**Background**

We supply machine builders, who fit our products into arc-welding cells for steel frames. They need a six-axis welding robot arm that stands beside the welding table, with the wire feeder hung overhead. We plan 300 a year. It is a middle-priced product: cost matters, but lost welding time matters more.

**Goals**

- Nominal reach of 1,500 mm from the first axis to the wrist centre, and at least 290° of swivel.
- Payload of 6 kg at the tool flange, torch included, with its centre of mass up to 100 mm in front of the flange and 100 mm off its axis.
- At least 130°/s on every axis.
- Repeatability of ±0.1 mm at the flange.
- A wrist no wider than 140 mm, without torch and hose, to enter fixtures.
- The arm keeps its zero for three years without power.
- In a knock the torch gives way by at least 5 mm and stops the robot.

**Constraints**

- Mass with torch: 190 kg at most.
- Foot: M16 anchors on a 350 mm circle. Customers drill the angles to our drawing.
- Tool face: ISO 9409-1-40-4-M6.
- The cabinet has 400 V drives. Its leads end in two heavy connector hoods, size 24B.
- The torch hose is 30 mm thick. It brings 550 A, 1.2 mm wire, argon at 0.2 bar and cooling water at 3 bar.
- Spatter and grinding dust are constant. No loop of the arm's own wiring may hang beside a joint.
- The maker is a general machine works. Its milling machine has a short travel. Longer work goes on a router, which takes only light cuts.

---

## Reach and load at full stretch

The wrist centre lies 730 mm ahead of the elbow axis and 170 mm above it. With the shoulder 190 mm ahead of the swivel and a 560 mm upper arm, the reach is 190 + 560 + √(730² + 170²) = 1,499.5 mm. The elbow stands at −77° there, inside its ±80°.

I estimate 22 kg for the upper arm, 27 kg for the elbow housing with its drives, 7.6 kg for forearm and wrist housing, and 1.7 kg for the wrist drum. Stretched out level, they load the joints with:

- Shoulder: 9.81 × (22 × 0.28 + 27 × 0.68 + 7.6 × 1.16 + 1.7 × 1.31 + 6 × 1.53) = 440 Nm
- Elbow: 9.81 × (27 × 0.12 + 7.6 × 0.6 + 1.7 × 0.75 + 6 × 0.97) = 146 Nm
- Twist: 6 × 9.81 × 0.1 = 5.9 Nm

## Where the motors and cables go

| Choice | Taken | Alternative | Why it loses |
|---|---|---|---|
| Elbow drive | Motor at the elbow | Motor at the shoulder with a parallel rod | Saves 5.4 kg × 9.81 × 0.56 m = 30 Nm at the shoulder, but adds a rod and pivots in the spatter |
| Swivel | Hollow reducer, motor beside it | Motor on the axis | Blocks the centre, so six cables would loop outside |
| Upper arm | One beam on the left | Fork | The shoulder motor reaches 212 mm to the right; a second cheek would stand beyond it |
| Bend drive | Motor along the forearm, bevel gears and belt | Motor on the bend axis | 115 mm of motor beside a 54 mm drum makes 169 mm, over the 140 mm limit |

## Torque and speed, axis by axis

Cycloidal reducers drive axes 1 to 3, and strain-wave units the wrist. Motor torque is counted after 15 to 20% loss in the first kind and 30% in the second.

| Axis | Static need, Nm | Motor gives, Nm | Reducer rating, Nm | Axis speed | Motor speed |
|---|---|---|---|---|---|
| Swivel | none | 610 | 980 | 163°/s | 3,260 rpm |
| Shoulder | 440 | 810 | 1,000 | 149°/s | 3,730 rpm |
| Elbow | 146 | 320 | 412 | 223°/s | 4,460 rpm |
| Roll | 14 | 44 | 76 | 169°/s | 2,820 rpm |
| Bend | 14 | 36 | 28 | 270°/s | 3,600 rpm |
| Twist | 5.9 | 11 | 7 | 398°/s | 3,320 rpm |

All motors may run to 5,000 rpm. At full stretch the arm and payload put 22 × 0.47² + 27 × 0.87² + 7.6 × 1.35² + 1.7 × 1.5² + 6 × 1.72² = 61 kg m² on the swivel, so 610 Nm brings them to full speed in 0.3 s; the turret's and the drive's own inertia add to that.

Each reducer's own output bearing carries the next link. The drum has a second bearing in the other cheek, which floats by 0.5 mm. The swivel's bearing sees 9.81 × (22 × 0.47 + 27 × 0.87 + 7.6 × 1.35 + 1.7 × 1.5 + 6 × 1.72) = 560 Nm of static tilting, and the turret's overhang adds to it. The supplier must confirm the tilting ratings of all six reducers.

Twelve M10 screws on a 112 mm circle hold the upper arm. At the motor's peak of 2,400 Nm each carries 2,400 / 0.056 / 12 = 3.6 kN by friction. At a coefficient of 0.15 that needs 24 kN of preload, within reach of a grade 8.8 screw. Under bare heads the cast aluminium would see 24,000 N / 106 mm² = 226 MPa, above its yield strength, so each head stands on a hardened washer 20 mm wide and 2 mm thick: 24,000 N / 219 mm² = 110 MPa. This joint's hold at peak torque is to be tested.

The ten M8 screws at the elbow still have bare heads on the same casting. At the motor's peak of 960 Nm each needs 960 / 0.046 / 10 / 0.15 = 14 kN of preload, and 14,000 N / 69 mm² = 203 MPa is above the yield strength too. Hardened washers 16 mm wide must go under them before release: 14,000 N / 137 mm² = 102 MPa.

The swivel's gear pair adds play ahead of its reducer: 0.16 mm at a 73.5 mm radius, divided by 36.75, is 0.095 mm at the flange at 1,600 mm. That is ±0.05 mm, half of the repeatability allowed.

## Stops against peak torque

At shoulder and elbow a steel sector sits on the reducer case, under five of its screws and on two dowels. A lug cast on the arm meets its buffers 2° past the limit. Peak torque puts 2,400 / 0.0895 = 27 kN on the shoulder stop and 960 / 0.0733 = 13 kN on the elbow stop. The swivel has a single M12 stop screw in a cushioned bush, which would see 1,830 / 0.1165 = 16 kN; that is to be tested. The three wrist axes have software limits only.

The buffers cushion an overrun at teaching speed only; at full speed the software limits must act, and should they fail, the arm could strike someone. So the stops of swivel, shoulder and elbow miss a need: to catch it at full speed and load. On the swivel the stretched arm carries 61 × 2.84² / 2 = 246 J at 163°/s; stopped within the cushion's 6 mm, that is a mean 41 kN on top of the motor's 16 kN. Before release the buffers' stroke, the strength of stops and lugs, and the shock that the reducers stand have to be worked out for all three axes.

## Cables through turning joints

Six cables rise through a tube of 50 mm bore in the swivel. They are clamped on the base's lid and lie in a loose coil, so about 0.9 m of each shares the twist.

Two trunks, 10 and 8 mm thick, go on to the elbow. In both shoulder and elbow they roll in U-bends, the thicker at about 39 mm radius and the thinner at about 30 mm. A stiff jacket would not last at such radii, so they are loose, fine-stranded cores in braided sleeves. The wrist's leads pass a hollow roll reducer. The collision sensor's lead runs in the torch hose's jacket.

## Keeping 550 A out of the arm

A laminate sleeve parts the live torch body from its clamp, and a 3 mm laminate disc parts the whole mount from the tool flange. The pins across both joints are ceramic. The neck is a copper tube, 20 mm outside and 17 mm inside: 550 A / 87 mm² = 6.3 A/mm², with water inside it. The tip holder is tighter at its gas ports, and has no water there: 550 A / 74 mm² = 7.4 A/mm².

## What is cast, cut and bought

At 300 a year, sand castings suit the hollow limbs; die-casting tools would not pay. The castings carry draft and 3 mm of stock on machined faces. The upper arm is 790 mm long, so it goes on the router in light cuts, and both reducer seats are cut in one set-up. The base is 400 mm across and the turret 524 mm long: the maker must confirm that the milling machine's travel takes them. If not, the aluminium turret can go on the router in light cuts, but the iron base must be milled elsewhere.

| Pieces | Material | Process |
|---|---|---|
| Base | Ductile iron | Sand cast, milled; its weight doesn't move |
| Turret, upper arm, elbow housing, forearm | Aluminium A356 | Sand cast round cores, machined |
| Wrist housing, drum, covers, forearm flange, brackets | Aluminium 6061-T6 | Milled |
| Trunnion, sensor adapter, shoulder cap, elbow ring and disc | Aluminium 6061-T6 | Turned |
| Gear and pinion; cross shaft | 42CrMo4 | Turned and hobbed; turned |
| Swivel ring, cable tube, tool flange; stops | C45 | Turned; milled |
| Lid, connector and harness plates | Aluminium 5052-H32 | Laser cut |
| Zero plates, bearing retainer | Stainless 304 | Laser cut |
| Rear cover | PC-ABS V0 | Injection moulded in a plain two-plate tool |
| Gaskets; torch seals | NBR; EPDM | Laser cut |
| Stop buffers | TPU | Milled |
| Torch metal | Brass, copper | Turned; tubes bent |
| Torch insulation | Acetal, phenolic laminate | Turned |

Motors with brakes and absolute encoders, reducers, bearings, seals, belts, bevel gears, connectors and the collision sensor are bought.

## Building it and getting back in

1. The turret is built upside down with its reducer and lowered over the cable tube.
2. Shoulder reducer and motor enter from opposite sides of one web.
3. The trunks are drawn through the upper arm and clipped before it is bolted on.
4. The elbow housing is built on the bench, then bolted to the arm.
5. The roll drive goes in as one module on its flange, then the forearm follows.
6. The wrist plugs into the forearm with its motor.
7. Boards, covers and torch follow. A 4 mm gauge pin zeroes each axis.

The backup cell sits right under the rear cover and is changed with the 5 V supply on. The 400 V terminals lie close by and the arm could start, so the cabinet is first switched off and, once its drives have discharged, the power hood is pulled from the base and locked in a plug bag, which must come with the robot but isn't in its list of pieces yet. All the 400 V and the brakes' 24 V pass through that hood, and the 5 V through the other: when the cabinet is switched on again, the terminals stay dead and the brakes shut. The elbow ring pulls out to free the ten elbow screws.

## Verdict on each target

| Target | Verdict |
|---|---|
| Reach 1,500 mm nominal | Met: 1,499.5 mm |
| Swivel 290° | Met: 330° |
| 6 kg payload | Met on static torque, with twist tightest at 5.9 of 7 Nm; tilting ratings to be confirmed, the hose's pull to be tested |
| 130°/s | Met: slowest 149°/s |
| ±0.1 mm | To be tested |
| Wrist 140 mm | Met: 122.4 mm over its plugs |
| Zero kept three years | Met: 8.5 Ah / 0.2 mA = 4.8 years |
| Torch gives way 5 mm | Met: 8 mm or 10°, with a stop contact; 9 mm is free behind the bracket |
| 190 kg | Estimated at 168 kg; to be weighed |
| Foot, tool face, connectors | Met; the rear anchors stand at ±135°, beside the connector box |
| Drives, hose | Drives met: all six motors are 400 V types. The torch has ways for wire, gas and water; its heating at 550 A, above all in the contact tip and its holder, is to be worked out and tested |
| No wiring loops at joints | Met; only the cables in the turret's open back and short leads to motor and sensor plugs lie open |
| Spatter and dust | Lip seals at shoulder, elbow, roll and bend, gaskets at the wrist and rear covers; to be tested. The swivel's outer gap and the twist have no dust seal in the model: the supplier must confirm that their reducers' own seals keep dust out, or lip seals must be added |
| Middle price | Not costed; to be worked out from suppliers' quotes before release |

The model still lacks the hardened washers under the elbow's ten screws, the plug bag for the power hood, and stops at swivel, shoulder and elbow that catch the arm at full speed and load.

These weak spots stay open:

- Near twist 0° and 180° the hose would meet the forearm, so the controller must narrow the bend there; by how much has yet to be worked out.
- Changing a trunk means taking the upper arm off, which costs welding time; the buyer has yet to be asked whether that will do. The trunks' flexing life is to be tested.
- The motors' peak torque exceeds the reducers' ratings, so the controller must limit it in normal running.
- The single beam bends sideways: I estimate 1.0 mm at the elbow under 1.5 kN at full reach, to be tested.

design.py (build123d, millimetres) builds the pieces and their assembly, and ends with product, the parts list, where each made piece names the folder of its shop programs. Its other words: bodies: what moves as one, the first standing still; joins: how the copies of a body hold; joints: a tree, each at 0 in the pose drawn; couples: gears, screws, belts and cables; cables: drawn only; order: each copy with the way it comes from, and how far; show: about six seconds of the product at work; stands: false if it is held, hung or bolted down; mounted: what a wall, door or bench holds; yearly: how many are made in a year; spec: the ratings, loads, sizes and flows of such a product; drives: what moves each axis; tools: tool points with their payload. Part 1 of 5:

FILE: design.py
"""Six-axis arc welding robot with a classic wrist, 1,500 mm reach, 6 kg payload.

Each link has its own frame on its axis: x forward, y to the robot's left, z up when the upper arm stands upright.
Round pieces are built about z. Their profiles are lists of (diameter, z) or (diameter, z, chamfer).
"""
import math
from bisect import bisect
from functools import cache
from itertools import accumulate
from typing import NamedTuple

from build123d import *


# ---------------------------------------------------------------- axes
TURRET_Z = 210
SHOULDER_X, SHOULDER_Z = 190, 310
ARM_LENGTH = 560
FOREARM_Z = 170
WRIST_X = 730
FLANGE_X = 100
POSE = {"swivel": 0, "shoulder": 38, "elbow": 1.8, "roll": -20, "bend": 39, "twist": 146}
# With the torch on, the controller narrows the bend where the twist brings the hose against the forearm.
LIMITS = {"swivel": (-165, 165), "shoulder": (-70, 100), "elbow": (-80, 80), "roll": (-150, 150), "bend": (-110, 110), "twist": (-360, 360)}

BASE = Rot(0, 0, 180)
TURRET = BASE * Pos(0, 0, TURRET_Z) * Rot(0, 0, POSE["swivel"])
ARM = TURRET * Pos(SHOULDER_X, 0, SHOULDER_Z) * Rot(0, POSE["shoulder"], 0)
ELBOW = ARM * Pos(0, 0, ARM_LENGTH) * Rot(0, POSE["elbow"], 0)
FOREARM = ELBOW * Pos(0, 0, FOREARM_Z) * Rot(POSE["roll"], 0, 0)
WRIST = FOREARM * Pos(WRIST_X, 0, 0)
DRUM = WRIST * Rot(0, POSE["bend"], 0)
TOOL = DRUM * Pos(FLANGE_X, 0, 0) * Rot(POSE["twist"], 0, 0)


# ---------------------------------------------------------------- faces and patterns
def top(z, x=0, y=0):
    return Plane((x, y, z), (1, 0, 0), (0, 0, 1))


def under(z, x=0, y=0):
    return Plane((x, y, z), (1, 0, 0), (0, 0, -1))


def left(y, x=0, z=0):
    return Plane((x, y, z), (1, 0, 0), (0, 1, 0))


def right(y, x=0, z=0):
    return Plane((x, y, z), (1, 0, 0), (0, -1, 0))


def front(x, z=0, y=0):
    return Plane((x, y, z), (0, 1, 0), (1, 0, 0))


def rear(x, z=0, y=0):
    return Plane((x, y, z), (0, -1, 0), (-1, 0, 0))


def polar(radius, degrees):
    return radius * math.cos(math.radians(degrees)), radius * math.sin(math.radians(degrees))


def bolt_circle(d, count, start=0):
    return [polar(d / 2, start + k * 360 / count) for k in range(count)]


def corners(u, v):
    return [(u, v), (-u, v), (-u, -v), (u, -v)]


# ---------------------------------------------------------------- outlines and lofts
def taut(circles, place=lambda u, v: (u, v, 0)):
    """The outline of a band drawn anticlockwise round circles (u, v, radius); a negative radius presses it inward."""
    pairs = list(zip(circles, [*circles[1:], circles[0]]))
    ways = [math.atan2(b[1] - a[1], b[0] - a[0]) + math.asin((a[2] - b[2]) / math.dist(a[:2], b[:2])) for a, b in pairs]

    def on(circle, way):
        return place(circle[0] + circle[2] * math.sin(way), circle[1] - circle[2] * math.cos(way))

    edges = []
    for k, (a, b) in enumerate(pairs):
        wrap = (ways[k] - ways[k - 1]) % math.copysign(math.tau, a[2])
        edges.append(Edge.make_three_point_arc(on(a, ways[k - 1]), on(a, ways[k] - wrap / 2), on(a, ways[k])))
        edges.append(Edge.make_line(on(a, ways[k]), on(b, ways[k])))
    return Wire(edges)


def eased(rows, count):
    """Rows of sizes at even steps along the given ones, with the kinks between them rounded."""
    def mix(a, b, t):
        return [u + (v - u) * t for u, v in zip(a, b)]

    for _ in range(5):
        rows = [rows[0], *(mix(a, b, t) for a, b in zip(rows, rows[1:]) for t in (0.25, 0.75)), rows[-1]]
    run = [0, *accumulate(math.hypot(b[0] - a[0], max(abs(v - u) for u, v in zip(a[1:], b[1:]))) for a, b in zip(rows, rows[1:]))]
    spots = [(bisect(run, s := run[-1] * k / count) - 1, s) for k in range(1, count)]
    return [rows[0], *(mix(rows[i], rows[i + 1], (s - run[i]) / (run[i + 1] - run[i])) for i, s in spots), rows[-1]]


def side_section(row):
    """A side outline on a leaning plane: y, its rise with x, its rise with z, then the circles (x, z, radius)."""
    y, with_x, with_z, *sizes = row
    return taut([sizes[k:k + 3] for k in range(0, len(sizes), 3)], lambda x, z: (x, y + with_x * x + with_z * z, z))


def flowing(parting, *sides):
    """A casting's body, lofted from its outline on the parting through the side outlines to its left and right."""
    skin = []
    for side in sides:
        rows = [[size for group in level for size in group] for level in (parting, *side)]
        half = Solid.make_loft([side_section(row) for row in eased(rows, 14)])
        skin += [f for f in half.faces() if f.geom_type != GeomType.PLANE or abs(f.center().Y - parting[0][0]) > 0.01]
    return Solid(Shell(skin)).fix()


def drafted(face, circles, height, inset):
    """A boss or pocket that stands on a face and narrows by inset over its height."""
    far = [(u, v, r - inset) for u, v, r in circles]
    return Solid.make_loft([face * taut(circles), face.offset(height) * taut(far)], ruled=True)


def oblong(u0, u1, v0, v1, r):
    """The circles of a rectangle with round corners."""
    return [(u1 - r, v0 + r, r), (u1 - r, v1 - r, r), (u0 + r, v1 - r, r), (u0 + r, v0 + r, r)]


def crowned(u0, u1, v0, v1, r):
    """An oblong whose ends rise by 2 degrees toward a parting at u = 0."""
    rise, (a, b, c, d) = 0.035 * (u1 - r), oblong(u0, u1, v0, v1, r)
    return [a, b, (0, b[1] + rise, r), c, d, (0, a[1] - rise, r)]


def chamfered(profile):
    """A turned profile's corners as (radius, z), with its chamfers worked in."""
    points, out = [Vector(p[0] / 2, p[1]) for p in profile], []
    for k, (p, given) in enumerate(zip(points, profile)):
        beside = (points[k - 1], points[(k + 1) % len(points)])
        out += [p + (q - p).normalized() * given[2] for q in beside] if len(given) > 2 else [p]
    return [(p.X, p.Y) for p in out]


def turned(profile, face=Plane.XY):
    """The profile revolved about the face's normal."""
    with BuildPart() as part:
        with BuildSketch(Plane.XZ):
            Polygon(*chamfered(profile), align=None)
        revolve(axis=Axis.Z)
    return part.solid().moved(face.location)


def ring(bore, d, z0, z1, edge=0):
    """The profile of a plain ring, or of a disc if it has no bore."""
    outer = (edge,) if edge else ()
    inner = outer if bore else ()
    return [(bore, z0, *inner), (d, z0, *outer), (d, z1, *outer), (bore, z1, *inner)]


# ---------------------------------------------------------------- machined features
FIT = 0.04  # play of a spigot in its seat
PRESS = 0.01  # interference of a bearing ring or pin, k5 or M6
LEAD_IN = 0.5
GAUGE = 4  # the pin with which the axes are zeroed
PITCH = {3: 0.5, 4: 0.7, 5: 0.8, 6: 1, 8: 1.25, 10: 1.5, 12: 1.75, 16: 2}
CLEARANCE = {3: 3.4, 4: 4.5, 5: 5.5, 6: 6.6, 8: 9, 10: 11, 12: 13.5}
COUNTERBORE = {3: 6, 4: 8, 5: 9.5, 6: 11, 8: 14.5, 10: 17.5}
POINT = 0.18  # length of a 140 degree drill point, in diameters


class Holes(NamedTuple):
    """A pattern of holes that enter a face."""
    name: str
    face: Plane
    at: list
    d: float
    depth: float
    kind: str = "drill"
    through: bool = True
    sink: tuple = ()

    @property
    def drill(self):
        """Diameter and depth of the drilled hole."""
        if self.kind == "tap":
            return self.d - PITCH[self.d], self.depth + 2 * PITCH[self.d]
        return (round(self.d - 0.2, 1), self.depth + 1) if self.kind == "ream" else (self.d, self.depth)

    def places(self, above=0):
        return [self.face.location * Pos(u, v, above) for u, v in self.at]

    def only(self, *numbers):
        return self._replace(at=[self.at[k] for k in numbers])

    def without(self, *numbers):
        return self._replace(at=[at for k, at in enumerate(self.at) if k not in numbers])

    def rooms(self):
        d, depth = self.drill
        mouth = [(self.sink[0], 0), (self.sink[0], -self.sink[1]), (self.d, -self.sink[1])] if self.sink else [(self.d, 0)]
        if self.kind == "countersink":
            mouth = [(self.sink[0], 0), (self.d, (self.d - self.sink[0]) / 2)]
        step = [(self.d, -self.depth), (d, -self.depth)] if d < self.d else []
        end = [(self.d, -self.depth - 0.2), (0, -self.depth - 0.2)] if self.through else [*step, (d, -depth), (0, -depth - POINT * d)]
        room = turned([(0, 0), *mouth, *end])
        return [room.moved(place) for place in self.places()]


class Seat(NamedTuple):
    """A stepped bore that enters a face: (diameter, depth) from the mouth inward, with a third size where a step has a lead-in."""
    name: str
    face: Plane
    steps: list

    def rooms(self):
        profile, z = [(0, 0)], 0
        for d, depth, *lead in self.steps:
            profile += [(d + 2 * lead[0], z), (d, z - lead[0])] if lead else [(d, z)]
            profile.append((d, z := -depth))
        return [turned([*profile, (0, z)], self.face)]


class Pocket(NamedTuple):
    """A flat-bottomed pocket that enters a face."""
    name: str
    face: Plane
    outline: Face
    depth: float

    def rooms(self):
        return [Solid.extrude(self.face * self.outline, -self.face.z_dir * self.depth)]


def tapped(name, face, at, d, depth, through=False, sink=()):
    return Holes(name, face, at, d, depth, "tap", through, sink)


def reamed(name, face, at, d, depth, through=False):
    return Holes(name, face, at, d, depth, "ream", through)


def passing(name, face, at, screw, depth, sunk=0):
    return Holes(name, face, at, CLEARANCE[screw], depth, sink=(COUNTERBORE[screw], sunk) if sunk else ())


def area(circles):
    return Face(taut(circles))


def disc(d):
    return Face(Wire.make_circle(d / 2))


def annulus(bore, d):
    return Face(Wire.make_circle(d / 2), [Wire.make_circle(bore / 2)])


def sector(bore, d, first, last, corner=0):
    """A part of a ring, anticlockwise from one bearing to another."""
    outer, inner = (Edge.make_three_point_arc(*(polar(size / 2, a) for a in (first, (first + last) / 2, last)[::way])) for size, way in ((d, 1), (bore, -1)))
    face = Face(Wire([outer, Edge.make_line(outer @ 1, inner @ 0), inner, Edge.make_line(inner @ 1, outer @ 0)]))
    return face.fillet_2d(corner, face.vertices()) if corner else face


def zero_notch(face, radius, degrees, depth):
    """Each joint has one on both of its links: at the axis's zero a gauge pin drops into the pair"""
    return Pocket("zero notch", face, area([(*polar(r, degrees), GAUGE / 2) for r in (radius, radius + 3 * GAUGE)]), depth)


def machine(*features):
    """Cuts holes, seats and pockets out of the piece that is being built."""
    for feature in features:
        add(feature.rooms(), mode=Mode.SUBTRACT)


def slab(face, circles, height):
    return Solid.extrude(face * area(circles), face.z_dir * height)


def involute(module, teeth, backlash):
    """One flank of a 20 degree tooth from root to tip, as (radius, degrees from the tooth's middle)."""
    pitch = module * teeth / 2
    base, root, tip = pitch * math.cos(math.radians(20)), pitch - 1.25 * module, pitch + module

    def unwound(r):
        angle = math.acos(min(base / r, 1))
        return math.tan(angle) - angle

    half = (math.pi * module / 2 - backlash) / (2 * pitch) + unwound(pitch)
    return [(r := root + (tip - root) * k / 5, math.degrees(half - unwound(r))) for k in range(6)]


def toothed(flank, teeth):
    """The face of a wheel with a tooth on +x."""
    flanks = [[polar(r, k * 360 / teeth + side * a) for r, a in flank[::-side]] for k in range(teeth) for side in (-1, 1)]
    return Face(Wire([edge for a, b in zip(flanks, [*flanks[1:], flanks[0]]) for edge in (Edge.make_spline([Vector(p) for p in a]), Edge.make_line(a[-1], b[0]))]))


# ---------------------------------------------------------------- bought servo motors
class Servo(NamedTuple):
    """An AC servo with brake and absolute encoder. Its flange face is z = 0 and its shaft points to +z."""
    name: str
    rating: str
    size: int
    length: int
    flange: int
    corner: int
    spigot: tuple
    circle: int
    screw: int
    shaft: tuple
    key: int
    end_screw: int
    bearing: tuple
    socket_rise: int
    grams: int
    seal: int = 0  # seat of the lip seal, where the shaft stands in grease

    def bolts(self, start=45):
        return bolt_circle(self.circle, 4, start)

    def square(self, more=0):
        half = self.size / 2 + more
        return oblong(-half, half, -half, half, self.corner + more)

    def sockets(self):
        """The mouths of the power and the encoder socket, each with the name of its plug."""
        if self.socket_rise:
            return [(top(36 - self.length, x, self.size / 2 + self.socket_rise), plug) for x, plug in ((15, "Power plug"), (-15, "Encoder plug"))]
        return [] if self is SERVO_40 else [(under(-self.length - SOCKET_BOSS, x), plug) for x, plug in ((13, "Wrist plug"), (-13, "Encoder plug"))]

    def shaft_end(self):
        return [tapped("shaft end", top(self.shaft[1]), [(0, 0)], self.end_screw, 2.5 * self.end_screw)] if self.end_screw else []


SERVO_130 = Servo("Servo 130", "2 kW 6.4 Nm, up to 5000 rpm, 400 V 5 A", 130, 200, 12, 18, (110, 5), 145, 8, (22, 40), 6, 8, (25, 52, 15), 14, 8600, 35)
SERVO_100 = Servo("Servo 100", "1 kW 3.2 Nm, up to 5000 rpm, 400 V 2.8 A", 100, 215, 10, 12, (95, 5), 115, 8, (19, 35), 6, 6, (20, 42, 12), 26, 5400)
SERVO_60 = Servo("Servo 60", "200 W 0.64 Nm, up to 5000 rpm, 400 V 0.9 A", 60, 115, 7, 6, (50, 3), 70, 4, (12, 28), 0, 0, (15, 28, 7), 0, 1200, 21)
SERVO_40 = Servo("Servo 40", "100 W 0.32 Nm, up to 5000 rpm, 400 V 0.5 A", 40, 86, 5, 6, (30, 2.5), 46, 3, (8, 18), 0, 3, (10, 19, 5), 0, 450, 14)
SERVOS = (SERVO_130, SERVO_100, SERVO_60, SERVO_40)
MOTOR_6_X, SOCKET_BOSS = 48, 8
# The smallest servo has two fixed leads, which leave its side on the bend axis
LEAD_OUTLET = left(SERVO_40.size / 2 + 2, 0, -MOTOR_6_X)
# Plugs: thread, its length, body diameter, body length, grams, contacts. No plug fits another's socket.
PLUGS = {"Power plug": (18, 10, 24, 42, 70, "3 phases, earth and brake, 630 V 20 A"), "Wrist plug": (15, 10, 19, 42, 35, "3 phases, earth and brake, 630 V 9 A"),
         "Encoder plug": (12, 10, 16, 36, 28, "5 poles, 60 V"), "Sensor plug": (8, 6, 10, 24, 8, "3 poles, 60 V")}
KEY_RISE, FLAT = 2.5, 1
# Inside a servo, as shares of its size and its length.
SERVO_BORE, AIR_GAP = 0.76, 0.48
WINDING, SHIELD, BRAKE, ENCODER = (-0.56, -0.16), (-0.68, -0.6), (-0.82, -0.68), (-0.94, -0.82)
CORD = 2


def cord_groove(d, z):
    """The groove for an O-ring in a spigot of diameter d, which squeezes it by a fifth."""
    return turned(ring(d - 1.6 * CORD, d + 1, z - 0.7 * CORD, z + 0.7 * CORD))


def shaft_room(servo, z0, z1):
    """The bore that takes a servo's shaft, with its keyway or flat."""
    with BuildPart() as room:
        add(turned(ring(0, servo.shaft[0], z0, z1)))
        if servo.key:
            with Locations((0, 0, z0)):
                Box(servo.shaft[0] / 2 + KEY_RISE + 0.3, servo.key, z1 - z0, align=(Align.MIN, Align.CENTER, Align.MIN))
        else:
            split(bisect_by=front((servo.shaft[0] + FIT) / 2 - FLAT), keep=Keep.BOTTOM)
    return room.part


def make_servo_case(servo):
    size, length, (journal, seat, width) = servo.size, servo.length, servo.bearing
    bore, shield, throat = size * SERVO_BORE, length * SHIELD[0], servo.seal or journal + 1
    with BuildPart() as case:
        with BuildSketch(top(-servo.flange)):
            RegularPolygon(size / 2, 8, major_radius=False, rotation=22.5)
        extrude(amount=servo.flange - length)
        chamfer(case.edges().group_by(Axis.Z)[0], size / 40)
        add(slab(top(-servo.flange), servo.square(), servo.flange))
        add(turned([(0, 0), (servo.spigot[0] - FIT, 0), (servo.spigot[0] - FIT, servo.spigot[1], LEAD_IN), (0, servo.spigot[1])]))
        if servo.socket_rise:
            add(slab(top(6 - length), oblong(-30, 30, size / 2 - 14, size / 2 + servo.socket_rise + 14, 6), 30))
            add(cord_groove(servo.spigot[0], servo.spigot[1] / 2), mode=Mode.SUBTRACT)
            add([turned(ring(size - 3, 2 * size, z, z + 1.5)) for z in (shield, length * WINDING[1])], mode=Mode.SUBTRACT)
            add(turned(ring(0, 0.8 * size, -length, 1 - length)), mode=Mode.SUBTRACT)
            with BuildSketch(top(40 - length)):
                with PolarLocations(size / 2, 4, 45), GridLocations(0, 0.1 * size, 1, 3):
                    Rectangle(6, 0.05 * size)
            extrude(amount=length * (1 + WINDING[1]) - 40, mode=Mode.SUBTRACT)
        elif servo.sockets():
            add(slab(under(2 - length), oblong(-24, 24, -11, 11, 10), 2 + SOCKET_BOSS))
        else:
            add(slab(LEAD_OUTLET, oblong(-6.5, 6.5, -5, 5, 3), -3))
        add(turned(ring(0, journal + 1, -3, 6)), mode=Mode.SUBTRACT)
        add(turned([(0, 0), (throat, 0), (throat, -3), (seat, -3), (seat, -3 - width), (bore, -3 - width), (bore, shield + width), (seat, shield + width),
                    (seat, shield), (bore, shield), (bore, length * ENCODER[0] - 1), (0, length * ENCODER[0] - 1)]), mode=Mode.SUBTRACT)
        add([turned(ring(0, PLUGS[plug][0], -PLUGS[plug][1] - 0.5, 0), mouth) for mouth, plug in servo.sockets()], mode=Mode.SUBTRACT)
        machine(passing("flange", top(0), servo.bolts(), servo.screw, servo.flange))
    return case.part


def make_servo_stator(servo):
    z0, z1 = (servo.length * share for share in WINDING)
    with BuildPart() as stator:
        with BuildSketch(top(z0)):
            Circle(servo.size * SERVO_BORE / 2)
            Circle(servo.size * AIR_GAP / 2, mode=Mode.SUBTRACT)
            with PolarLocations(servo.size * 0.28, 12):
                Rectangle(servo.size * 0.12, servo.size * 0.04, mode=Mode.SUBTRACT)
        extrude(amount=z1 - z0)
    return stator.part


def make_servo_rotor(servo):
    """Shaft, magnets, brake disc and key as one solid"""
    (d, reach), journal, length = servo.shaft, servo.bearing[0] - FIT, servo.length
    lining = length * sum(BRAKE) / 2
    with BuildPart() as rotor:
        add(turned([(0, length * ENCODER[0] + 3), (journal, length * ENCODER[0] + 3), (journal, 0), (d - FIT, 0), (d - FIT, reach, LEAD_IN), (0, reach)]))
        add(turned(ring(0, servo.size * AIR_GAP - 1, length * WINDING[0], length * WINDING[1])))
        add(turned(ring(0, servo.size * 0.6, lining - 1, lining + 1)))
        if servo.key:
            add(slab(front(d / 2 - 2, reach - 14), [(0, -8, servo.key / 2 - 0.02), (0, 8, servo.key / 2 - 0.02)], 2 + KEY_RISE))
        else:
            with Locations((d / 2 - FLAT, 0, 6)):
                Box(d, d, reach, align=(Align.MIN, Align.CENTER, Align.MIN), mode=Mode.SUBTRACT)
        machine(*servo.shaft_end())
    return rotor.part


def make_servo_brake(servo):
    z0, z1 = (servo.length * share for share in BRAKE)
    with BuildPart() as brake:
        add(turned(ring(servo.bearing[0] + 2, servo.size * SERVO_BORE, z0, z1)))
        add(turned(ring(0, servo.size * 0.6 + 1, (z0 + z1) / 2 - 1.15, (z0 + z1) / 2 + 1.15)), mode=Mode.SUBTRACT)
    return brake.part


def make_servo_encoder(servo):
    z0, z1 = (servo.length * share for share in ENCODER)
    return turned([(0, z0), (servo.size * 0.55, z0, 1), (servo.size * 0.55, z1), (servo.bearing[0] + 1, z1), (servo.bearing[0] + 1, z0 + 2), (0, z0 + 2)])


def make_servo_bearing(servo):
    return turned(ring(servo.bearing[0], servo.bearing[1], 0, servo.bearing[2], 0.3))


def make_servo_seal(servo):
    journal = servo.bearing[0]
    return turned([(servo.seal, -2.8), (servo.seal, 0), (servo.seal - 1.5, 0), (servo.seal - 1.5, -2), (journal + 2, -2), (journal + 1.2, -0.3), (journal - 0.4, -0.8), (journal + 0.8, -2.8)])


# ---------------------------------------------------------------- bought reducers, all
class Reducer(NamedTuple):
    """A reducer with its own output bearing. Its case seats on z = 0 and its output faces +z. Races: (diameter, z, roller size)."""
    name: str
    rating: str
    ratio: float
    case: list
    output: list
    input: list
    races: list
    case_holes: list
    output_holes: list
    cord: tuple
    grams: tuple
    face_cord: int = 0


CASE_1_BOLTS, OUTPUT_1_BOLTS, OUTPUT_1_PIN = bolt_circle(233, 12, 15), bolt_circle(142, 9), [(-71, 0)]
CASE_2_BOLTS, OUTPUT_2_BOLTS, OUTPUT_2_PIN = bolt_circle(175, 16), bolt_circle(112, 12, 15), [(36, 0)]
CASE_3_BOLTS, OUTPUT_3_BOLTS, OUTPUT_3_PIN = bolt_circle(146, 16, 11.25), bolt_circle(92, 10, 18), [(30, 0)]
CASE_4_BOLTS, OUTPUT_4_BOLTS, OUTPUT_4_PIN = bolt_circle(131, 8, 22.5), bolt_circle(66, 8, 22.5), [(0, 33)]
CASE_5_BOLTS, OUTPUT_5_BOLTS, OUTPUT_5_PIN = bolt_circle(83, 8), [polar(31, side * a) for side in (1, -1) for a in (63, 81, 99, 117)], [(-30, 0)]
CASE_6_BOLTS, OUTPUT_6_BOLTS, OUTPUT_6_PIN = corners(21.5, 22), bolt_circle(16, 4, 45), [(15, 0)]
STOP_2_AT, STOP_3_AT, CASE_STEP = 0, 168.75, 360 / len(CASE_2_BOLTS)
CASE_2_PINS, CASE_3_PINS = ([polar(circle / 2, middle + side * 1.5 * CASE_STEP) for side in (1, -1)] for circle, middle in ((175, STOP_2_AT), (146, STOP_3_AT)))
NOSE_BOLTS = [polar(83 / 2, side * 22.5) for side in (1, -1)]
BRACKET_BOLTS = [polar(51, a) for a in (-10, 50, 130, 190)]
GEAR_BOLTS = bolt_circle(90, 6)
WINDOW = oblong(-21, 21, -23, 23, 10.2)
NECK = oblong(-27, 27, -27, 27, 8)

REDUCER_1 = Reducer(
    "Swivel reducer", "hollow cycloidal reducer 250 x 72, 980 Nm, 36.75:1", 36.75,
    [(178, -18), (210 - FIT, -18, 1), (210 - FIT, 0), (250, 0), (250, 22, 1), (199 - FIT, 22), (199 - FIT, 43, 1), (178, 43)],
    [(90, -22), (176 - FIT, -22, 1), (176 - FIT, 50, 1), (73, 50), (73, -2), (90, -2)],
    [(60, -56), (70 + PRESS, -56, LEAD_IN), (70 + PRESS, -28), (104, -28), (104, -23), (88, -23), (88, -13), (70 - FIT, -13), (70 - FIT, -3), (60, -3)],
    [(177, -8, 5), (177, 33, 5)],
    [passing("case", top(22), CASE_1_BOLTS, 10, 22)],
    [tapped("output", top(50), OUTPUT_1_BOLTS, 12, 26), reamed("pin", top(50), OUTPUT_1_PIN, 10, 15)], (210, -10), (7600, 9600, 900, 220), 110)
GEAR_THREADS = tapped("centre gear", under(-28), GEAR_BOLTS, 5, 5, True)
REDUCER_2 = Reducer(
    "Shoulder reducer", "cycloidal reducer 189 x 76, 1000 Nm, 150:1", 150,
    [(142, -15), (160 - FIT, -15, 1), (160 - FIT, 0), (189, 0), (189, 22), (160, 22), (160, 54, 1), (142, 54)],
    [(42, -14), (140 - FIT, -14, 1), (140 - FIT, 60, 1), (42, 60)],
    [(0, -44), (40, -44, 1), (40, 30, 1), (15, 30), (15, 8), (0, 8)],
    [(141, 0, 5), (141, 44, 5)],
    [passing("case", top(22), CASE_2_BOLTS, 8, 22), reamed("stop", top(22), CASE_2_PINS, 8, 12)],
    [tapped("output", top(60), OUTPUT_2_BOLTS, 10, 21), reamed("pin", top(60), OUTPUT_2_PIN, 10, 15)], (160, -8), (3300, 6900, 500, 175), 54)
REDUCER_3 = Reducer(
    "Elbow reducer", "cycloidal reducer 159 x 66, 412 Nm, 120:1", 120,
    [(118, -8), (133 - FIT, -8, 1), (133 - FIT, 0), (159, 0), (159, 18), (133, 18), (133, 52, 1), (118, 52)],
    [(34, -6), (116 - FIT, -6, 1), (116 - FIT, 58, 1), (34, 58)],
    [(0, -19), (32, -19, 1), (32, 36, 1), (12, 36), (12, 27), (0, 27)],
    [(117, 4, 4), (117, 43, 4)],
    [passing("case", top(18), CASE_3_BOLTS, 6, 18), reamed("stop", top(18), CASE_3_PINS, 6, 10)],
    [tapped("output", top(58), OUTPUT_3_BOLTS, 8, 19), reamed("pin", top(58), OUTPUT_3_PIN, 10, 18)], (133, -4), (1900, 3700, 250, 90), 44)
REDUCER_4 = Reducer(
    "Roll reducer", "hollow strain wave reducer size 32, 76 Nm, 50:1", 50,
    [(45 + FIT, -48), (118, -48, 1), (118, -12), (142, -12), (142, 0), (112 - FIT, 0), (112 - FIT, 4, LEAD_IN), (97, 4), (97, -20), (86, -20), (86, -40), (45 + FIT, -40)],
    [(83, -38), (85, -38), (85, -19), (96, -19), (96, 8, LEAD_IN), (46 - FIT, 8), (46 - FIT, 12, LEAD_IN), (36, 12), (36, -12), (83, -12)],
    [(36, -69), (45, -69, LEAD_IN), (45, -37), (82, -37), (82, -24), (45, -24), (45, -14), (36, -14)],
    [(96.5, -7, 5)],
    [passing("case", top(0), CASE_4_BOLTS, 5, 12), tapped("bracket", under(-48), [(u, -v) for u, v in BRACKET_BOLTS], 5, 13)],
    [tapped("output", top(8), OUTPUT_4_BOLTS, 6, 12), reamed("pin", top(8), OUTPUT_4_PIN, 6, 10)], (), (1700, 800, 450, 120))
REDUCER_5 = Reducer(
    "Bend reducer", "flat strain wave reducer size 20, 28 Nm, 80:1", 80,
    [(8 + FIT, -9.5), (90 - FIT, -9.5), (90 - FIT, 0, LEAD_IN), (71, 0), (71, -7.5), (8 + FIT, -7.5)],
    [(51, -7), (70, -7), (70, 7, LEAD_IN), (28 - FIT, 7), (28 - FIT, 9, LEAD_IN), (0, 9), (0, 3), (51, 3)],
    [(0, -22), (8, -22, LEAD_IN), (8, -6), (50, -6), (50, 2), (0, 2)],
    [(70.5, -3.6, 2.5)],
    [passing("case", top(0), CASE_5_BOLTS + NOSE_BOLTS, 3, 9.5)],
    [tapped("output", top(7), OUTPUT_5_BOLTS, 3, 7), reamed("pin", top(7), OUTPUT_5_PIN, 4, 5)], (), (200, 210, 80, 22))
REDUCER_6 = Reducer(
    "Twist reducer", "strain wave reducer size 14, 7 Nm, 50:1", 50,
    [(30, -8), (40, -8), (40, 0), (50, 0), (50, 28, 1), (39, 28), (39, 1), (30, 1)],
    [(35, 2), (37, 2), (37, 16), (38 - FIT, 16), (38 - FIT, 31, LEAD_IN), (7, 31), (7, 20), (35, 20)],
    [(0, 3), (34, 3), (34, 10), (14, 10), (14, 14), (0, 14)],
    [(38.5, 23, 2.5)],
    [passing("case", top(6), CASE_6_BOLTS, 3, 6), tapped("motor", under(-8), SERVO_40.bolts(), 3, 6.5)],
    [tapped("output", top(31), OUTPUT_6_BOLTS, 4, 8.5), reamed("pin", top(31), OUTPUT_6_PIN, 4, 5)], (), (190, 90, 35, 12))
REDUCERS = (REDUCER_1, REDUCER_2, REDUCER_3, REDUCER_4, REDUCER_5, REDUCER_6)
TWIST_ZERO = (25, 90)


def race(d, z, size):
    return turned([(d - 2 * size, z), (d, z - size), (d + 2 * size, z), (d, z + size)])


def make_reducer_case(unit):
    with BuildPart() as case:
        if unit is REDUCER_6:
            add(slab(top(0), NECK, 6))
            add(slab(top(-8), [(u, v, r - FIT) for u, v, r in WINDOW], 8))
            add(turned(ring(0, 39.5, -8, 6)), mode=Mode.SUBTRACT)
        add(turned(unit.case))
        add([race(*sizes) for sizes in unit.races], mode=Mode.SUBTRACT)
        if unit.cord:
            add(cord_groove(*unit.cord), mode=Mode.SUBTRACT)
        machine(*unit.case_holes)
        if unit is REDUCER_6:
            machine(zero_notch(top(28), *TWIST_ZERO, 6))
    return case.part


def make_reducer_output(unit):
    with BuildPart() as output:
        add(turned(unit.output))
        add([race(d, z, size + FIT) for d, z, size in unit.races], mode=Mode.SUBTRACT)
        if unit.face_cord:
            add(turned(ring(unit.face_cord - 2.2 * CORD, unit.face_cord + 0.6 * CORD, -0.8 * CORD, 0), unit.output_holes[0].face), mode=Mode.SUBTRACT)
        machine(*unit.output_holes)
    return output.part


def make_reducer_input(unit, servo=None, motor_face=0):
    with BuildPart() as shaft:
        add(turned(unit.input))
        if unit is REDUCER_1:
            machine(GEAR_THREADS._replace(depth=8))
        if unit is REDUCER_5:
            with Locations((4, 0, -17)):
                Box(2 * FLAT, 8, 10, mode=Mode.SUBTRACT)
        if servo:
            add(shaft_room(servo, motor_face, motor_face + servo.shaft[1]), mode=Mode.SUBTRACT)
            Hole(CLEARANCE[servo.end_screw] / 2)
    return shaft.part


def make_reducer_bearing(unit):
    return race(unit.races[0][0], 0, unit.races[0][2])


# ---------------------------------------------------------------- outer bodies of the castings
STOCK = 3  # left on cast faces for machining
RING_D, RING_HEIGHT, RING_GAP = 290, 42, 3
FOOT_D, FOOT_EDGE = 400, 16
BASE_TOP = TURRET_Z - RING_HEIGHT - RING_GAP
BOX_X, BOX_HALF, BOX_TOP = -182, 98, 160
BOX_FOOT = oblong(BOX_X - 6, -60, -BOX_HALF - 3, BOX_HALF + 3, 6)
BASE_SKIN = [(0, 0), (FOOT_D, 0), (FOOT_D - 1.5, FOOT_EDGE, 2), (300, 30, 6), (RING_D + 2, BASE_TOP), (0, BASE_TOP)]

# Turret: rear foot, chin, shoulder ring, saddle, rear top.
SHOULDER = (SHOULDER_X, SHOULDER_Z)
TURRET_PARTING = [(0, 0, 0), (-160, 72, 36), (77, 168, 132), (*SHOULDER, 138), (-112, 391, -170), (-156, 157, 40)]
TURRET_LEFT = [
    [(62, -0.02, -0.04), (-160, 72, 34), (77, 168, 130), (*SHOULDER, 136), (-112, 391, -172), (-156, 157, 38)],
    [(96, -0.06, -0.07), (-160, 80, 31), (77, 180, 124), (*SHOULDER, 134), (-112, 391, -175), (-156, 157, 35)],
    [(116, -0.07, -0.085), (-160, 102, 20), (80, 192, 108), (*SHOULDER, 130), (-112, 391, -180), (-160, 146, 22)],
    [(113, -0.07, -0.085), (-158, 106, 12), (80, 196, 100), (*SHOULDER, 112), (-112, 391, -198), (-158, 136, 12)],
    [(96, -0.05, -0.045), (-150, 106, 6), (80, 198, 90), (*SHOULDER, 92), (-112, 391, -218), (-150, 126, 6)],
]
TURRET_RIGHT = [
    [(-62, 0, -0.04), (-160, 72, 34), (77, 168, 130), (*SHOULDER, 136), (-112, 391, -172), (-156, 157, 38)],
    [(-108, 0, -0.08), (-160, 80, 31), (82, 176, 124), (*SHOULDER, 134), (-112, 391, -175), (-156, 157, 35)],
    [(-130, 0, -0.09), (-160, 96, 24), (86, 186, 114), (*SHOULDER, 130), (-112, 391, -180), (-158, 152, 26)],
    [(-133, 0, -0.09), (-156, 102, 12), (86, 190, 98), (*SHOULDER, 112), (-112, 391, -196), (-156, 148, 12)],
]
SKIRT = [(0, 0), (RING_D, 0), (RING_D, 30, 2), (250, 60, 8), (190, 80), (0, 80)]
THROAT_X, THROAT = 59, [(0, 20), (170, 20), (168, 60), (156, 120), (0, 120)]
COLLAR_D, COLLAR_Y = 256, 85

# Upper arm: y, radius at the shoulder, half width at the waist, radius at the elbow.
ARM_PARTING = (116, 128, 89, 99)
ARM_OUTSIDE = [(134, 125.5, 88, 98.3), (150, 115, 87, 90), (170, 110, 84.5, 84), (180, 102, 70, 76), (200, 70, 30, 40)]
ARM_INSIDE = [(107, 127.5, 88.5, 98.5), (104, 120, 80, 92)]
WAIST_Z, WAIST_R = 300, 800
HUB_Y, HUB_TILT, CROWN_Y, CROWN_R = 166, 10, 195, 900
JOINT_GAP, ELBOW_GAP = 2, 1

# Elbow housing: barrel, chin, brow, rear top, rear foot.
ELBOW_PARTING = [(0, 0, 0), (0, 0, 106), (112, 48, 26), (-31, 241, 30), (-158, 266, 5), (-134, 52, -30)]
ELBOW_LEFT = [
    [(44, 0, 0), (0, 0, 104.5), (112, 48, 25), (-29.5, 239, 29), (-156, 263, 5), (-134, 52, -31)],
    [(84, 0, 0), (0, 0, 103), (92, 54, 23), (-16, 224, 27), (-150, 246, 5), (-134, 52, -32)],
    [(98, 0, 0), (0, 0, 102.5), (76, 58, 20), (-1.5, 204, 24), (-142.5, 223, 5), (-134, 52, -32.5)],
    [(100, 0, 0), (0, 0, 102), (68, 60, 16), (5, 188, 22), (-136.5, 205, 5), (-134, 52, -33)],
]
ELBOW_RIGHT = [[(-y * 0.8, 0, -y * 0.0009), *circles] for (y, _, _), *circles in ELBOW_LEFT]
ELBOW_COLLAR_D, ELBOW_COLLAR_Y, ELBOW_ZERO = 196, 102, (99, 180)
NOSE_X = 218
NOSE_FRONT = [(36, 66, 13), (0, FOREARM_Z, 88), (-36, 66, 13), (0, 82, 30.5)]
NOSE_ROOT_X = -20
NOSE_ROOT = [(40, 30, 13), (0, FOREARM_Z + 4, 89), (-40, 30, 13), (0, 46, 30.5)]
BACK_LEAN = 17
BACK = Plane(Pos(-127, 0, 165) * Rot(0, -BACK_LEAN, 0) * rear(0).location)
BACK_FOOT = -100

# Forearm: x, half width, half height, height of the corners' centres, corner radius, crown radius.
FOREARM_ROOT, FOREARM_END = 230, 610
FOREARM_ROWS = [(236, 58, 65, 20, 36, 50), (400, 55, 62, 23, 32, 48), (535, 52, 59, 26, 28, 46), (555, 52, 59, 28, 26, 46), (582, 56, 56, 41, 12, 40), (FOREARM_END + STOCK, 56, 52.5, 42, 9, 40)]
ROLL_FACE, ROLL_TRACK = 216, 100
ROOT_COLLAR = [(0, FOREARM_ROOT), (140, FOREARM_ROOT), (140, 238, 2), (104, 254), (0, 254)]
WRIST_HALF = 60
SIDE_PAD = [(588, 0, 46), (640, 0, 46)]


@cache
def base_body():
    with BuildPart() as body:
        add(turned(BASE_SKIN))
        add(drafted(top(0), BOX_FOOT, BOX_TOP, 3))
    return body.part


@cache
def turret_body():
    with BuildPart() as body:
        add(flowing(TURRET_PARTING, TURRET_LEFT, TURRET_RIGHT))
        add(turned(SKIRT))
        add(turned(THROAT, top(0, THROAT_X)))
        add(turned([(0, 40), (COLLAR_D + 3, 40), (COLLAR_D, COLLAR_Y), (0, COLLAR_Y)], left(0, *SHOULDER)))
    return body.part


def arm_level(y, shoulder, waist, elbow):
    return [(y, 0, 0), (0, 0, shoulder), (WAIST_R + waist, WAIST_Z, -WAIST_R), (0, ARM_LENGTH, elbow), (-WAIST_R - waist, WAIST_Z, -WAIST_R)]


def arm_crown(wall=0):
    """All that lies under the upper arm's outer face, which falls away toward both hubs."""
    slope, past = math.tan(math.radians(HUB_TILT)), 150
    rise, low = (CROWN_Y - HUB_Y) / slope, HUB_Y - past * slope - wall
    with BuildPart() as crown:
        with BuildSketch(Plane.YZ) as side:
            Polygon((0, -past), (low, -past), (CROWN_Y - wall, rise), (CROWN_Y - wall, ARM_LENGTH - rise), (low, ARM_LENGTH + past), (0, ARM_LENGTH + past), align=None)
            fillet(side.vertices().group_by(Axis.X)[-1], CROWN_R)
        extrude(amount=past, both=True)
    return crown.part


@cache
def arm_body():
    with BuildPart() as body:
        add(flowing(arm_level(*ARM_PARTING), [arm_level(*row) for row in ARM_OUTSIDE], [arm_level(*row) for row in ARM_INSIDE]))
        add(arm_crown(), mode=Mode.INTERSECT)
        crown = [f for f in body.faces() if f.geom_type != GeomType.BSPLINE and f.center().Y > ARM_PARTING[0]]
        fillet([e for f in crown for e in f.edges() if e.geom_type != GeomType.LINE], 12)
        add(turned([(0, COLLAR_Y + JOINT_GAP), (COLLAR_D - 4, COLLAR_Y + JOINT_GAP), (COLLAR_D - 2.5, 114), (0, 114)], left(0)))
        add(turned([(0, 0), (ELBOW_COLLAR_D - 1, 0), (ELBOW_COLLAR_D - 0.5, 10), (0, 10)], left(ELBOW_COLLAR_Y + ELBOW_GAP, 0, ARM_LENGTH)))
    return body.part


@cache
def elbow_body():
    with BuildPart() as body:
        add(flowing(ELBOW_PARTING, ELBOW_LEFT, ELBOW_RIGHT))
        loft([Face(front(NOSE_ROOT_X) * taut(NOSE_ROOT)), Face(front(NOSE_X) * taut(NOSE_FRONT))], ruled=True)
        add(turned([(0, 80), (ELBOW_COLLAR_D + 5, 80), (ELBOW_COLLAR_D + 3, ELBOW_COLLAR_Y), (0, ELBOW_COLLAR_Y)], left(0)))
    return body.part


def forearm_section(x, wide, high, corner_z, corner_r, crown_r):
    y = wide - corner_r
    circles = [(y, -corner_z, corner_r), (y, corner_z, corner_r), (0, high - crown_r, crown_r)]
    return Face(front(x) * taut(circles + [(-u, -v, r) for u, v, r in circles]))


@cache
def forearm_body():
    with BuildPart() as body:
        loft([forearm_section(*row) for row in eased(FOREARM_ROWS, 24)])
        add(turned(ROOT_COLLAR, front(0)))
        add([drafted(face, SIDE_PAD, 14, 7) for face in (left(WRIST_HALF - 14), right(14 - WRIST_HALF))])
        seams = body.edges(Select.NEW)
        split(bisect_by=front(FOREARM_END + STOCK - 0.5), keep=Keep.BOTTOM)
        fillet([edge for edge in body.edges() if any(seam.distance_to(edge @ 0.5) < 0.01 for seam in seams)], 4)
    return body.part


# ---------------------------------------------------------------- axis 1: base, ring, gears and tube
DECK_Z, DECK_TOP, CEILING = 142, 160, 128
BASE_HOLLOW = [(0, -5), (278, -5), (268, CEILING, 6), (170, CEILING, 3), (168, DECK_Z - STOCK), (0, DECK_Z - STOCK)]
STOP_TROUGH = [(194, BASE_TOP + 5), (198, 140, 3), (268, 140, 3), (272, BASE_TOP + 5)]
TUNNEL = oblong(-80, 80, 32, 146, 12)
PLATE_HOLES = [(-69, 0), (69, 0)]
LID_D, LID_SHEET, LID_RECESS, LID_BOLTS = 310, 3, 6.5, bolt_circle(295, 6)
ANCHOR_CIRCLE = 350
ANCHORS = [polar(ANCHOR_CIRCLE / 2, side * a) for side in (1, -1) for a in (22.5, 67.5, 112.5, 135)]  # the last pair, beside the connector box
CONNECTOR_Z, CONNECTOR_STEP, CONNECTOR_SHEET = 89, 28, 5
CONNECTOR_PLATE_BOLTS = [(u, v) for u in (-89, 89) for v in (-52, 0, 52)]
CONNECTOR_BOLTS = corners(65, 16)  # heavy connector size 24B
TUBE_D, TUBE_BORE, TUBE_PILOT, TUBE_TOP = 56, 50, 62, 140
TUBE_BOLTS = bolt_circle(74, 4, 45)
# The cables are clamped on the lid and lie in a loose coil, so that 0.9 m of each shares the swivel's twist
COIL_R, COIL_BOLTS = 115, [(0, -14), (0, 14)]

CARRIER_SEAT = Seat("reducer seat", top(BASE_TOP), [(176, BASE_TOP - DECK_TOP, LEAD_IN)])
DECK_SEAT = Seat("screw face and tube seat", under(DECK_Z - STOCK - 1), [(164, STOCK + 1), (TUBE_PILOT, DECK_TOP - DECK_Z + STOCK + 2, 1)])
CARRIER_HOLES = passing("reducer screws", top(DECK_TOP), OUTPUT_1_BOLTS, 12, DECK_TOP - DECK_Z)
CARRIER_PIN = reamed("reducer dowel", top(DECK_TOP), OUTPUT_1_PIN, 10, DECK_TOP - DECK_Z, True)
TUBE_THREADS = tapped("tube screws", under(DECK_Z), TUBE_BOLTS, 5, 11)
ANCHOR_HOLES = Holes("anchors M16", top(32), ANCHORS, 18, 32, sink=(36, 17))
FOOT_PINS = Holes("foot dowels", top(32), bolt_circle(ANCHOR_CIRCLE, 2, 90), 12, 32, "ream", sink=(24, 15))
BASE_EARTH = tapped("earth screw", under(DECK_Z, 18, 50).rotated((0, 0, 180)), [(0, 0)], 5, 11)
LID_SEAT = Seat("lid recess", under(0), [(LID_D + 2, LID_RECESS)])
LID_THREADS = tapped("lid", under(LID_RECESS), LID_BOLTS, 5, 10)
BOX_FACE = Pocket("connector face", rear(BOX_X - 7), area(oblong(-114, 114, 20, 166, 11)), 7)
BOX_THREADS = tapped("connector plate", rear(BOX_X, CONNECTOR_Z), CONNECTOR_PLATE_BOLTS, 5, 13)
BONDING_THREAD = tapped("bonding strap", right(-BOX_HALF - 1, BOX_X + 18, 125), [(0, 0)], 6, 11)
SWIVEL_ZERO = RING_D / 2 - 0.5
BASE_NOTCH = zero_notch(CARRIER_SEAT.face, SWIVEL_ZERO, -90, 8)


def base_casting():
    """The base without its cored tunnel."""
    with BuildPart() as base:
        add(base_body())
        add([turned(BASE_HOLLOW), turned(STOP_TROUGH)], mode=Mode.SUBTRACT)
        add(drafted(top(138), oblong(-140, -90, -8.5, 8.5, 2), 24, 0.8))  # stop lug
    return base.part


def base_tunnel():
    """The way from the connector face into the base's hollow; its roof falls to the ceiling."""
    low = oblong(-78, 78, 33, CEILING - 4, 12)
    return Solid.make_loft([rear(x) * taut(outline) for x, outline in ((BOX_X - 14, TUNNEL), (BOX_X + 16, TUNNEL), (-144, low), (-90, low))], ruled=True)


def make_base():
    with BuildPart() as base:
        add(base_casting())
        add(base_tunnel(), mode=Mode.SUBTRACT)
        machine(CARRIER_SEAT, DECK_SEAT, CARRIER_HOLES, CARRIER_PIN, TUBE_THREADS, BASE_EARTH, LID_SEAT, LID_THREADS)
        machine(ANCHOR_HOLES, FOOT_PINS, BOX_FACE, BOX_THREADS, BONDING_THREAD, BASE_NOTCH)
    return base.part


def base_lid_blank():
    with BuildSketch() as blank:
        Circle(LID_D / 2)
        with Locations(LID_BOLTS + [(u, COIL_R + v) for u, v in COIL_BOLTS]):
            Circle(CLEARANCE[5] / 2, mode=Mode.SUBTRACT)
    return blank.face()


def make_base_lid():
    with BuildPart() as lid:
        extrude(base_lid_blank(), LID_SHEET)
    return lid.part


CONNECTOR_THREADS = tapped("connectors", top(CONNECTOR_SHEET), [(u, v + row) for row in (CONNECTOR_STEP, -CONNECTOR_STEP) for u, v in CONNECTOR_BOLTS], 4, CONNECTOR_SHEET, True)


def connector_plate_blank():
    with BuildSketch() as blank:
        RectangleRounded(2 * BOX_HALF - 2, 134, 6)
        with Locations((0, CONNECTOR_STEP), (0, -CONNECTOR_STEP)):
            RectangleRounded(112, 35, 3, mode=Mode.SUBTRACT)
        with Locations(CONNECTOR_PLATE_BOLTS + PLATE_HOLES):
            Circle(CLEARANCE[5] / 2, mode=Mode.SUBTRACT)
    return blank.face()


def make_connector_plate():
    with BuildPart() as plate:
        extrude(connector_plate_blank(), CONNECTOR_SHEET)
        machine(CONNECTOR_THREADS)
    return plate.part


# Two bars carry the base's board on the connector plate, so that board and cell draw out with it
BAR_SIZE, BAR_LENGTH, BAR_SCREW = 12, 40, 33
BAR_THREADS = [tapped("connector plate", top(0), [(0, 0)], 5, 12), tapped("harness plate", left(BAR_SIZE / 2, 0, -BAR_SCREW), [(0, 0)], 5, BAR_SIZE, True)]


def make_board_bar():
    with BuildPart() as bar:
        with BuildSketch():
            Rectangle(BAR_SIZE, BAR_SIZE)
        extrude(amount=-BAR_LENGTH)
        machine(*BAR_THREADS)
    return bar.part


GASKET, SQUEEZED = 1, 0.8


def connector_gasket_blank():
    with BuildSketch() as blank:
        add(connector_plate_blank())
        RectangleRounded(160, 114, 12, mode=Mode.SUBTRACT)
    return blank.face()


def make_connector_gasket():
    with BuildPart() as gasket:
        extrude(connector_gasket_blank(), GASKET)
    return gasket.part


SWIVEL_RING = ring(199, RING_D, -RING_HEIGHT, -0.2, 1)
RING_RECESS = Seat("reducer recess", top(-0.2), [(251, 21.8, 1)])
RING_HOLES = passing("reducer screws", under(-RING_HEIGHT), CASE_1_BOLTS, 10, 20, 11)
# A screw with a cushioned steel bush meets the base's lug 3 degrees past each limit
RING_STOP = tapped("stop screw", under(-RING_HEIGHT), [(116.5, 0)], 12, 20, True)
STOP_BUSH = (12.5, 20, 32, 14)
RING_NOTCH = zero_notch(RING_HOLES.face, SWIVEL_ZERO, 90, 8)


def make_swivel_ring():
    with BuildPart() as swivel:
        add(turned(SWIVEL_RING))
        machine(RING_RECESS, RING_HOLES, RING_STOP, RING_NOTCH)
    return swivel.part


MODULE, WHEEL_TEETH, PINION_TEETH, BACKLASH = 1.5, 98, 30, 0.08
MOTOR_1_X, MOTOR_1_Z = -MODULE * (WHEEL_TEETH + PINION_TEETH) / 2, 66
WHEEL_Z, WHEEL_WIDTH, WHEEL_BORE, PINION_WIDTH, PINION_LENGTH = 28, 14, 70, 18, 32
WHEEL_D, PINION_D = MODULE * (WHEEL_TEETH + 2), MODULE * (PINION_TEETH + 2)
CENTRE_GEAR = [(WHEEL_BORE, 0, LEAD_IN), (WHEEL_D, 0), (WHEEL_D, WHEEL_WIDTH), (77, WHEEL_WIDTH), (77, 18, LEAD_IN), (WHEEL_BORE, 18, LEAD_IN)]
GEAR_HOLES = passing("gear screws", top(WHEEL_WIDTH), GEAR_BOLTS, 5, WHEEL_WIDTH, 7)
PINION = [(SERVO_130.shaft[0], 0, LEAD_IN), (PINION_D, 0), (PINION_D, PINION_WIDTH), (40, PINION_WIDTH), (40, PINION_LENGTH, LEAD_IN), (SERVO_130.shaft[0], PINION_LENGTH, LEAD_IN)]
PINION_SCREW = tapped("set screw", rear(-20, 25), [(0, 0)], 6, 10, True)


def spur_gear(blank, teeth, width):
    with BuildPart() as gear:
        add(turned([(min(p[0], MODULE * (teeth - 3)), *p[1:]) for p in blank]))
        with BuildSketch():
            add(toothed(involute(MODULE, teeth, BACKLASH), teeth))
            Circle(MODULE * (teeth - 4) / 2, mode=Mode.SUBTRACT)
        extrude(amount=width)
    return gear.part


def make_centre_gear():
    with BuildPart() as gear:
        add(spur_gear(CENTRE_GEAR, WHEEL_TEETH, WHEEL_WIDTH))
        machine(GEAR_HOLES)
    return gear.part


def make_pinion():
    with BuildPart() as pinion:
        add(spur_gear(PINION, PINION_TEETH, PINION_WIDTH))
        add(shaft_room(SERVO_130, 0, PINION_LENGTH), mode=Mode.SUBTRACT)  # keyway DIN 6885
        machine(PINION_SCREW)
    return pinion.part


CABLE_TUBE = [(TUBE_BORE, -5, 2), (86, -5, LEAD_IN), (86, 0), (TUBE_PILOT - FIT, 0), (TUBE_PILOT - FIT, 16, 1), (TUBE_D, 16), (TUBE_D, TUBE_TOP, 1), (TUBE_BORE, TUBE_TOP, 1)]
TUBE_CORD = (TUBE_PILOT, 9)
# The two trunks that go on to the elbow, and their distance. They roll in the joints, so they are loose cores in braided sleeves
POWER_TRUNK, SIGNAL_TRUNK, NEST = 10, 8, 9.5
# Where each cable stands in the tube, its diameter, and its height above the lid in the coil.
TUBE_LANES = [((-9, 13), 10, 68), ((8, -14), 10, 8), ((7, 13), POWER_TRUNK, 53), ((16, -1), SIGNAL_TRUNK, 20), ((-9, -14), 6, 30), ((-7, -3), 6, 40)]
INSERT_TOP = 14
TUBE_HOLES = passing("flange", under(-5), TUBE_BOLTS, 5, 5)


def make_cable_tube():
    with BuildPart() as tube:
        add(turned(CABLE_TUBE))
        add(cord_groove(*TUBE_CORD), mode=Mode.SUBTRACT)
        machine(TUBE_HOLES)
    return tube.part


# ---------------------------------------------------------------- axis 2: turret
SEAT_2_Y, MOTOR_2_Y, CASE_2_TURN = 44, -12, sum(LIMITS["shoulder"]) / 2
ROOM_PARTING = [(0, 0, 0), (-163, 84, 15), (110, 149, 80), (*SHOULDER, 127), (-112, 391, -182), (-158, 160, 22)]
ROOM_LEFT = [
    [(58, -0.05, 0), (-163, 84, 13), (110, 149, 78), (*SHOULDER, 125), (-112, 391, -184), (-158, 160, 20)],
    [(77, -0.06, 0), (-163, 88, 12), (102, 152, 76), (*SHOULDER, 123), (-112, 391, -187), (-158, 158, 18)],
    [(78, -0.06, 0), (-160, 92, 6), (98, 156, 66), (*SHOULDER, 112), (-112, 391, -197), (-158, 156, 8)],
]

ROOM_RIGHT = [
    [(-80, 0, -0.06), (-163, 84, 12), (110, 149, 77), (*SHOULDER, 124), (-112, 391, -185), (-158, 160, 19)],
    [(-118, 0, -0.09), (-160, 98, 11), (104, 158, 74), (*SHOULDER, 120), (-112, 391, -190), (-158, 152, 15)],
    [(-122, 0, -0.09), (-156, 104, 6), (100, 164, 64), (*SHOULDER, 106), (-112, 391, -202), (-156, 148, 6)],
]
TROUGH, TROUGH_HEIGHT = crowned(-75, 75, -172, 73, 30), 278
TROUGH_FLOOR = top(MOTOR_1_Z + 8).rotated((0, 0, -90))
MOTOR_WINDOW = [(-120, 128, 10), (140, 190, 45), (*SHOULDER, 90), (-112, 391, -212)]
SHOULDER_WEB = [(150, 120, 100), (*SHOULDER, 141)]
ZERO_PLATE, ZERO_HOLES = (76, 16, 1.5), [(-31, 0), (31, 0)]  # stainless seats for the spirit level that checks the zero pose
TURRET_MARK = Plane((SHOULDER_X, 0, SHOULDER_Z + 140), (0, 1, 0), (0, 0, 1))

GEAR_CASE = Seat("reducer seat and gear case", under(0), [(210, 20, 1), (180, 26), (156, 45), (90 - PRESS, 56, LEAD_IN), (84, 57), (62, 78)])
CASE_1_THREADS = tapped("swivel reducer", under(0), CASE_1_BOLTS, 10, 22)
MOTOR_1_FACE = Pocket("motor face", top(MOTOR_1_Z + 8, MOTOR_1_X), area(oblong(-70, 70, -70, 70, 32)), 8)
MOTOR_1_SEAT = Seat("motor spigot and pinion room", top(MOTOR_1_Z, MOTOR_1_X), [(110, 6, LEAD_IN), (54, 42)])
MOTOR_1_THREADS = tapped("swivel motor", MOTOR_1_SEAT.face, SERVO_130.bolts(), 8, 15.5)
TUBE_SEAL_SEAT = Seat("tube seal", top(MOTOR_1_Z + 8), [(84, 8.5), (72, 15, LEAD_IN)])
SHOULDER_SEAT = Seat("cable chamber and reducer seat", left(COLLAR_Y + 20, *SHOULDER), [
    (COLLAR_D + 6, 20), (236, COLLAR_Y + 20 - SEAT_2_Y), (160, COLLAR_Y + 36 - SEAT_2_Y, 1), (120, COLLAR_Y + 10), (55, COLLAR_Y + 18, LEAD_IN), (44, COLLAR_Y + 27)])
CASE_2_THREADS = tapped("shoulder reducer", left(SEAT_2_Y, *SHOULDER), bolt_circle(175, 16, CASE_2_TURN), 8, 21)
MOTOR_2_FACE = Seat("motor face", right(MOTOR_2_Y - 5, *SHOULDER), [(174, 5)])
MOTOR_2_SEAT = Seat("motor spigot", right(MOTOR_2_Y, *SHOULDER), [(110, 6, LEAD_IN)])
MOTOR_2_THREADS = tapped("shoulder motor", MOTOR_2_SEAT.face, SERVO_130.bolts(0), 8, 15.5)
FEEDER_THREADS = [tapped("feeder bracket", left(98, -55, 136), bolt_circle(68, 6), 6, 22, True), tapped("feeder pivot", left(98, -55, 136), [(0, 0)], 8, 22, True)]
OUTLET_RISE = 16  # degrees; the outlet starts under the gear case's ceiling, so that the case fills above its gears
GREASE_PORTS = [tapped("grease inlet", Plane((0, 122, 63), (1, 0, 0), (0, 1, 1)), [(0, 0)], 12, 18),
                tapped("grease outlet", right(-RING_D / 2, 0, 21).rotated((OUTLET_RISE, 0, 0)).offset(2), [(0, 0)], 12, 20)]
GREASE_WAYS = [Holes("grease way", port.face, port.at, 8, depth, through=False) for port, depth in zip(GREASE_PORTS, (62, 74))]
SHOULDER_DRAIN = tapped("grease drain", MOTOR_2_SEAT.face, [polar(SERVO_130.circle / 2, -45)], 8, 15.5)
SHOULDER_DRAIN_WAY = Holes("grease way", MOTOR_2_SEAT.face, SHOULDER_DRAIN.at, 5, 40)
POST_HOLE = passing("harness post", right(MOTOR_2_Y - STOCK), [(SHOULDER_X - 107, 242)], 5, 18, 1)
TURRET_MARK_THREADS = tapped("zero plate", TURRET_MARK, ZERO_HOLES, 3, 6)
LIFTING_FACE, LIFTING_BOSS = top(TURRET_MARK.origin.Z, SHOULDER_X - 26), 20
LIFTING_THREAD = tapped("lifting eye", LIFTING_FACE, [(0, 0)], 10, 18)
SHOULDER_CHAMBER, SHOULDER_ZERO, LIP_WIDTH, LIP_HEIGHT = SHOULDER_SEAT.steps[1][0], (COLLAR_D / 2 - 2.5, 0), 2.5, 5
SHOULDER_REBATE = Seat("joint seal", left(COLLAR_Y, *SHOULDER), [(SHOULDER_CHAMBER + 2 * LIP_WIDTH, LIP_HEIGHT - JOINT_GAP)])
TURRET_NOTCH = zero_notch(SHOULDER_REBATE.face, *SHOULDER_ZERO, 8)


def mark_pad(face):
    """The cast pad under a zero plate."""
    return drafted(face.offset(-16), oblong(-44, 44, -12, 12, 5), 16, 3)


def lifting_boss():
    return turned([(0, -12), (LIFTING_BOSS + 4, -12), (LIFTING_BOSS, 0), (0, 0)], LIFTING_FACE)


def turret_openings():
    return [slab(TROUGH_FLOOR, TROUGH, TROUGH_HEIGHT), drafted(right(-200), MOTOR_WINDOW, -100, -2.2)]


@cache
def turret_room():
    with BuildPart() as room:
        add(flowing(ROOM_PARTING, ROOM_LEFT, ROOM_RIGHT))
        add(drafted(right(3), SHOULDER_WEB, 3 + STOCK - MOTOR_2_Y, 1), mode=Mode.SUBTRACT)
        add(turned([(0, 0), (212, 0), (198, 9), (196, SEAT_2_Y + STOCK), (0, SEAT_2_Y + STOCK)], left(0, *SHOULDER)), mode=Mode.SUBTRACT)
        add(turret_openings())
    return room.part


def make_turret():
    with BuildPart() as turret:
        add(turret_body())
        add([mark_pad(TURRET_MARK), lifting_boss()])
        add(turret_room(), mode=Mode.SUBTRACT)
        machine(GEAR_CASE, CASE_1_THREADS, MOTOR_1_FACE, MOTOR_1_SEAT, MOTOR_1_THREADS, TUBE_SEAL_SEAT)
        machine(SHOULDER_SEAT, CASE_2_THREADS, MOTOR_2_FACE, MOTOR_2_SEAT, MOTOR_2_THREADS, POST_HOLE, SHOULDER_DRAIN, SHOULDER_DRAIN_WAY)
        machine(*FEEDER_THREADS, *GREASE_PORTS, *GREASE_WAYS, TURRET_MARK_THREADS, LIFTING_THREAD, SHOULDER_REBATE, TURRET_NOTCH)
    return turret.part
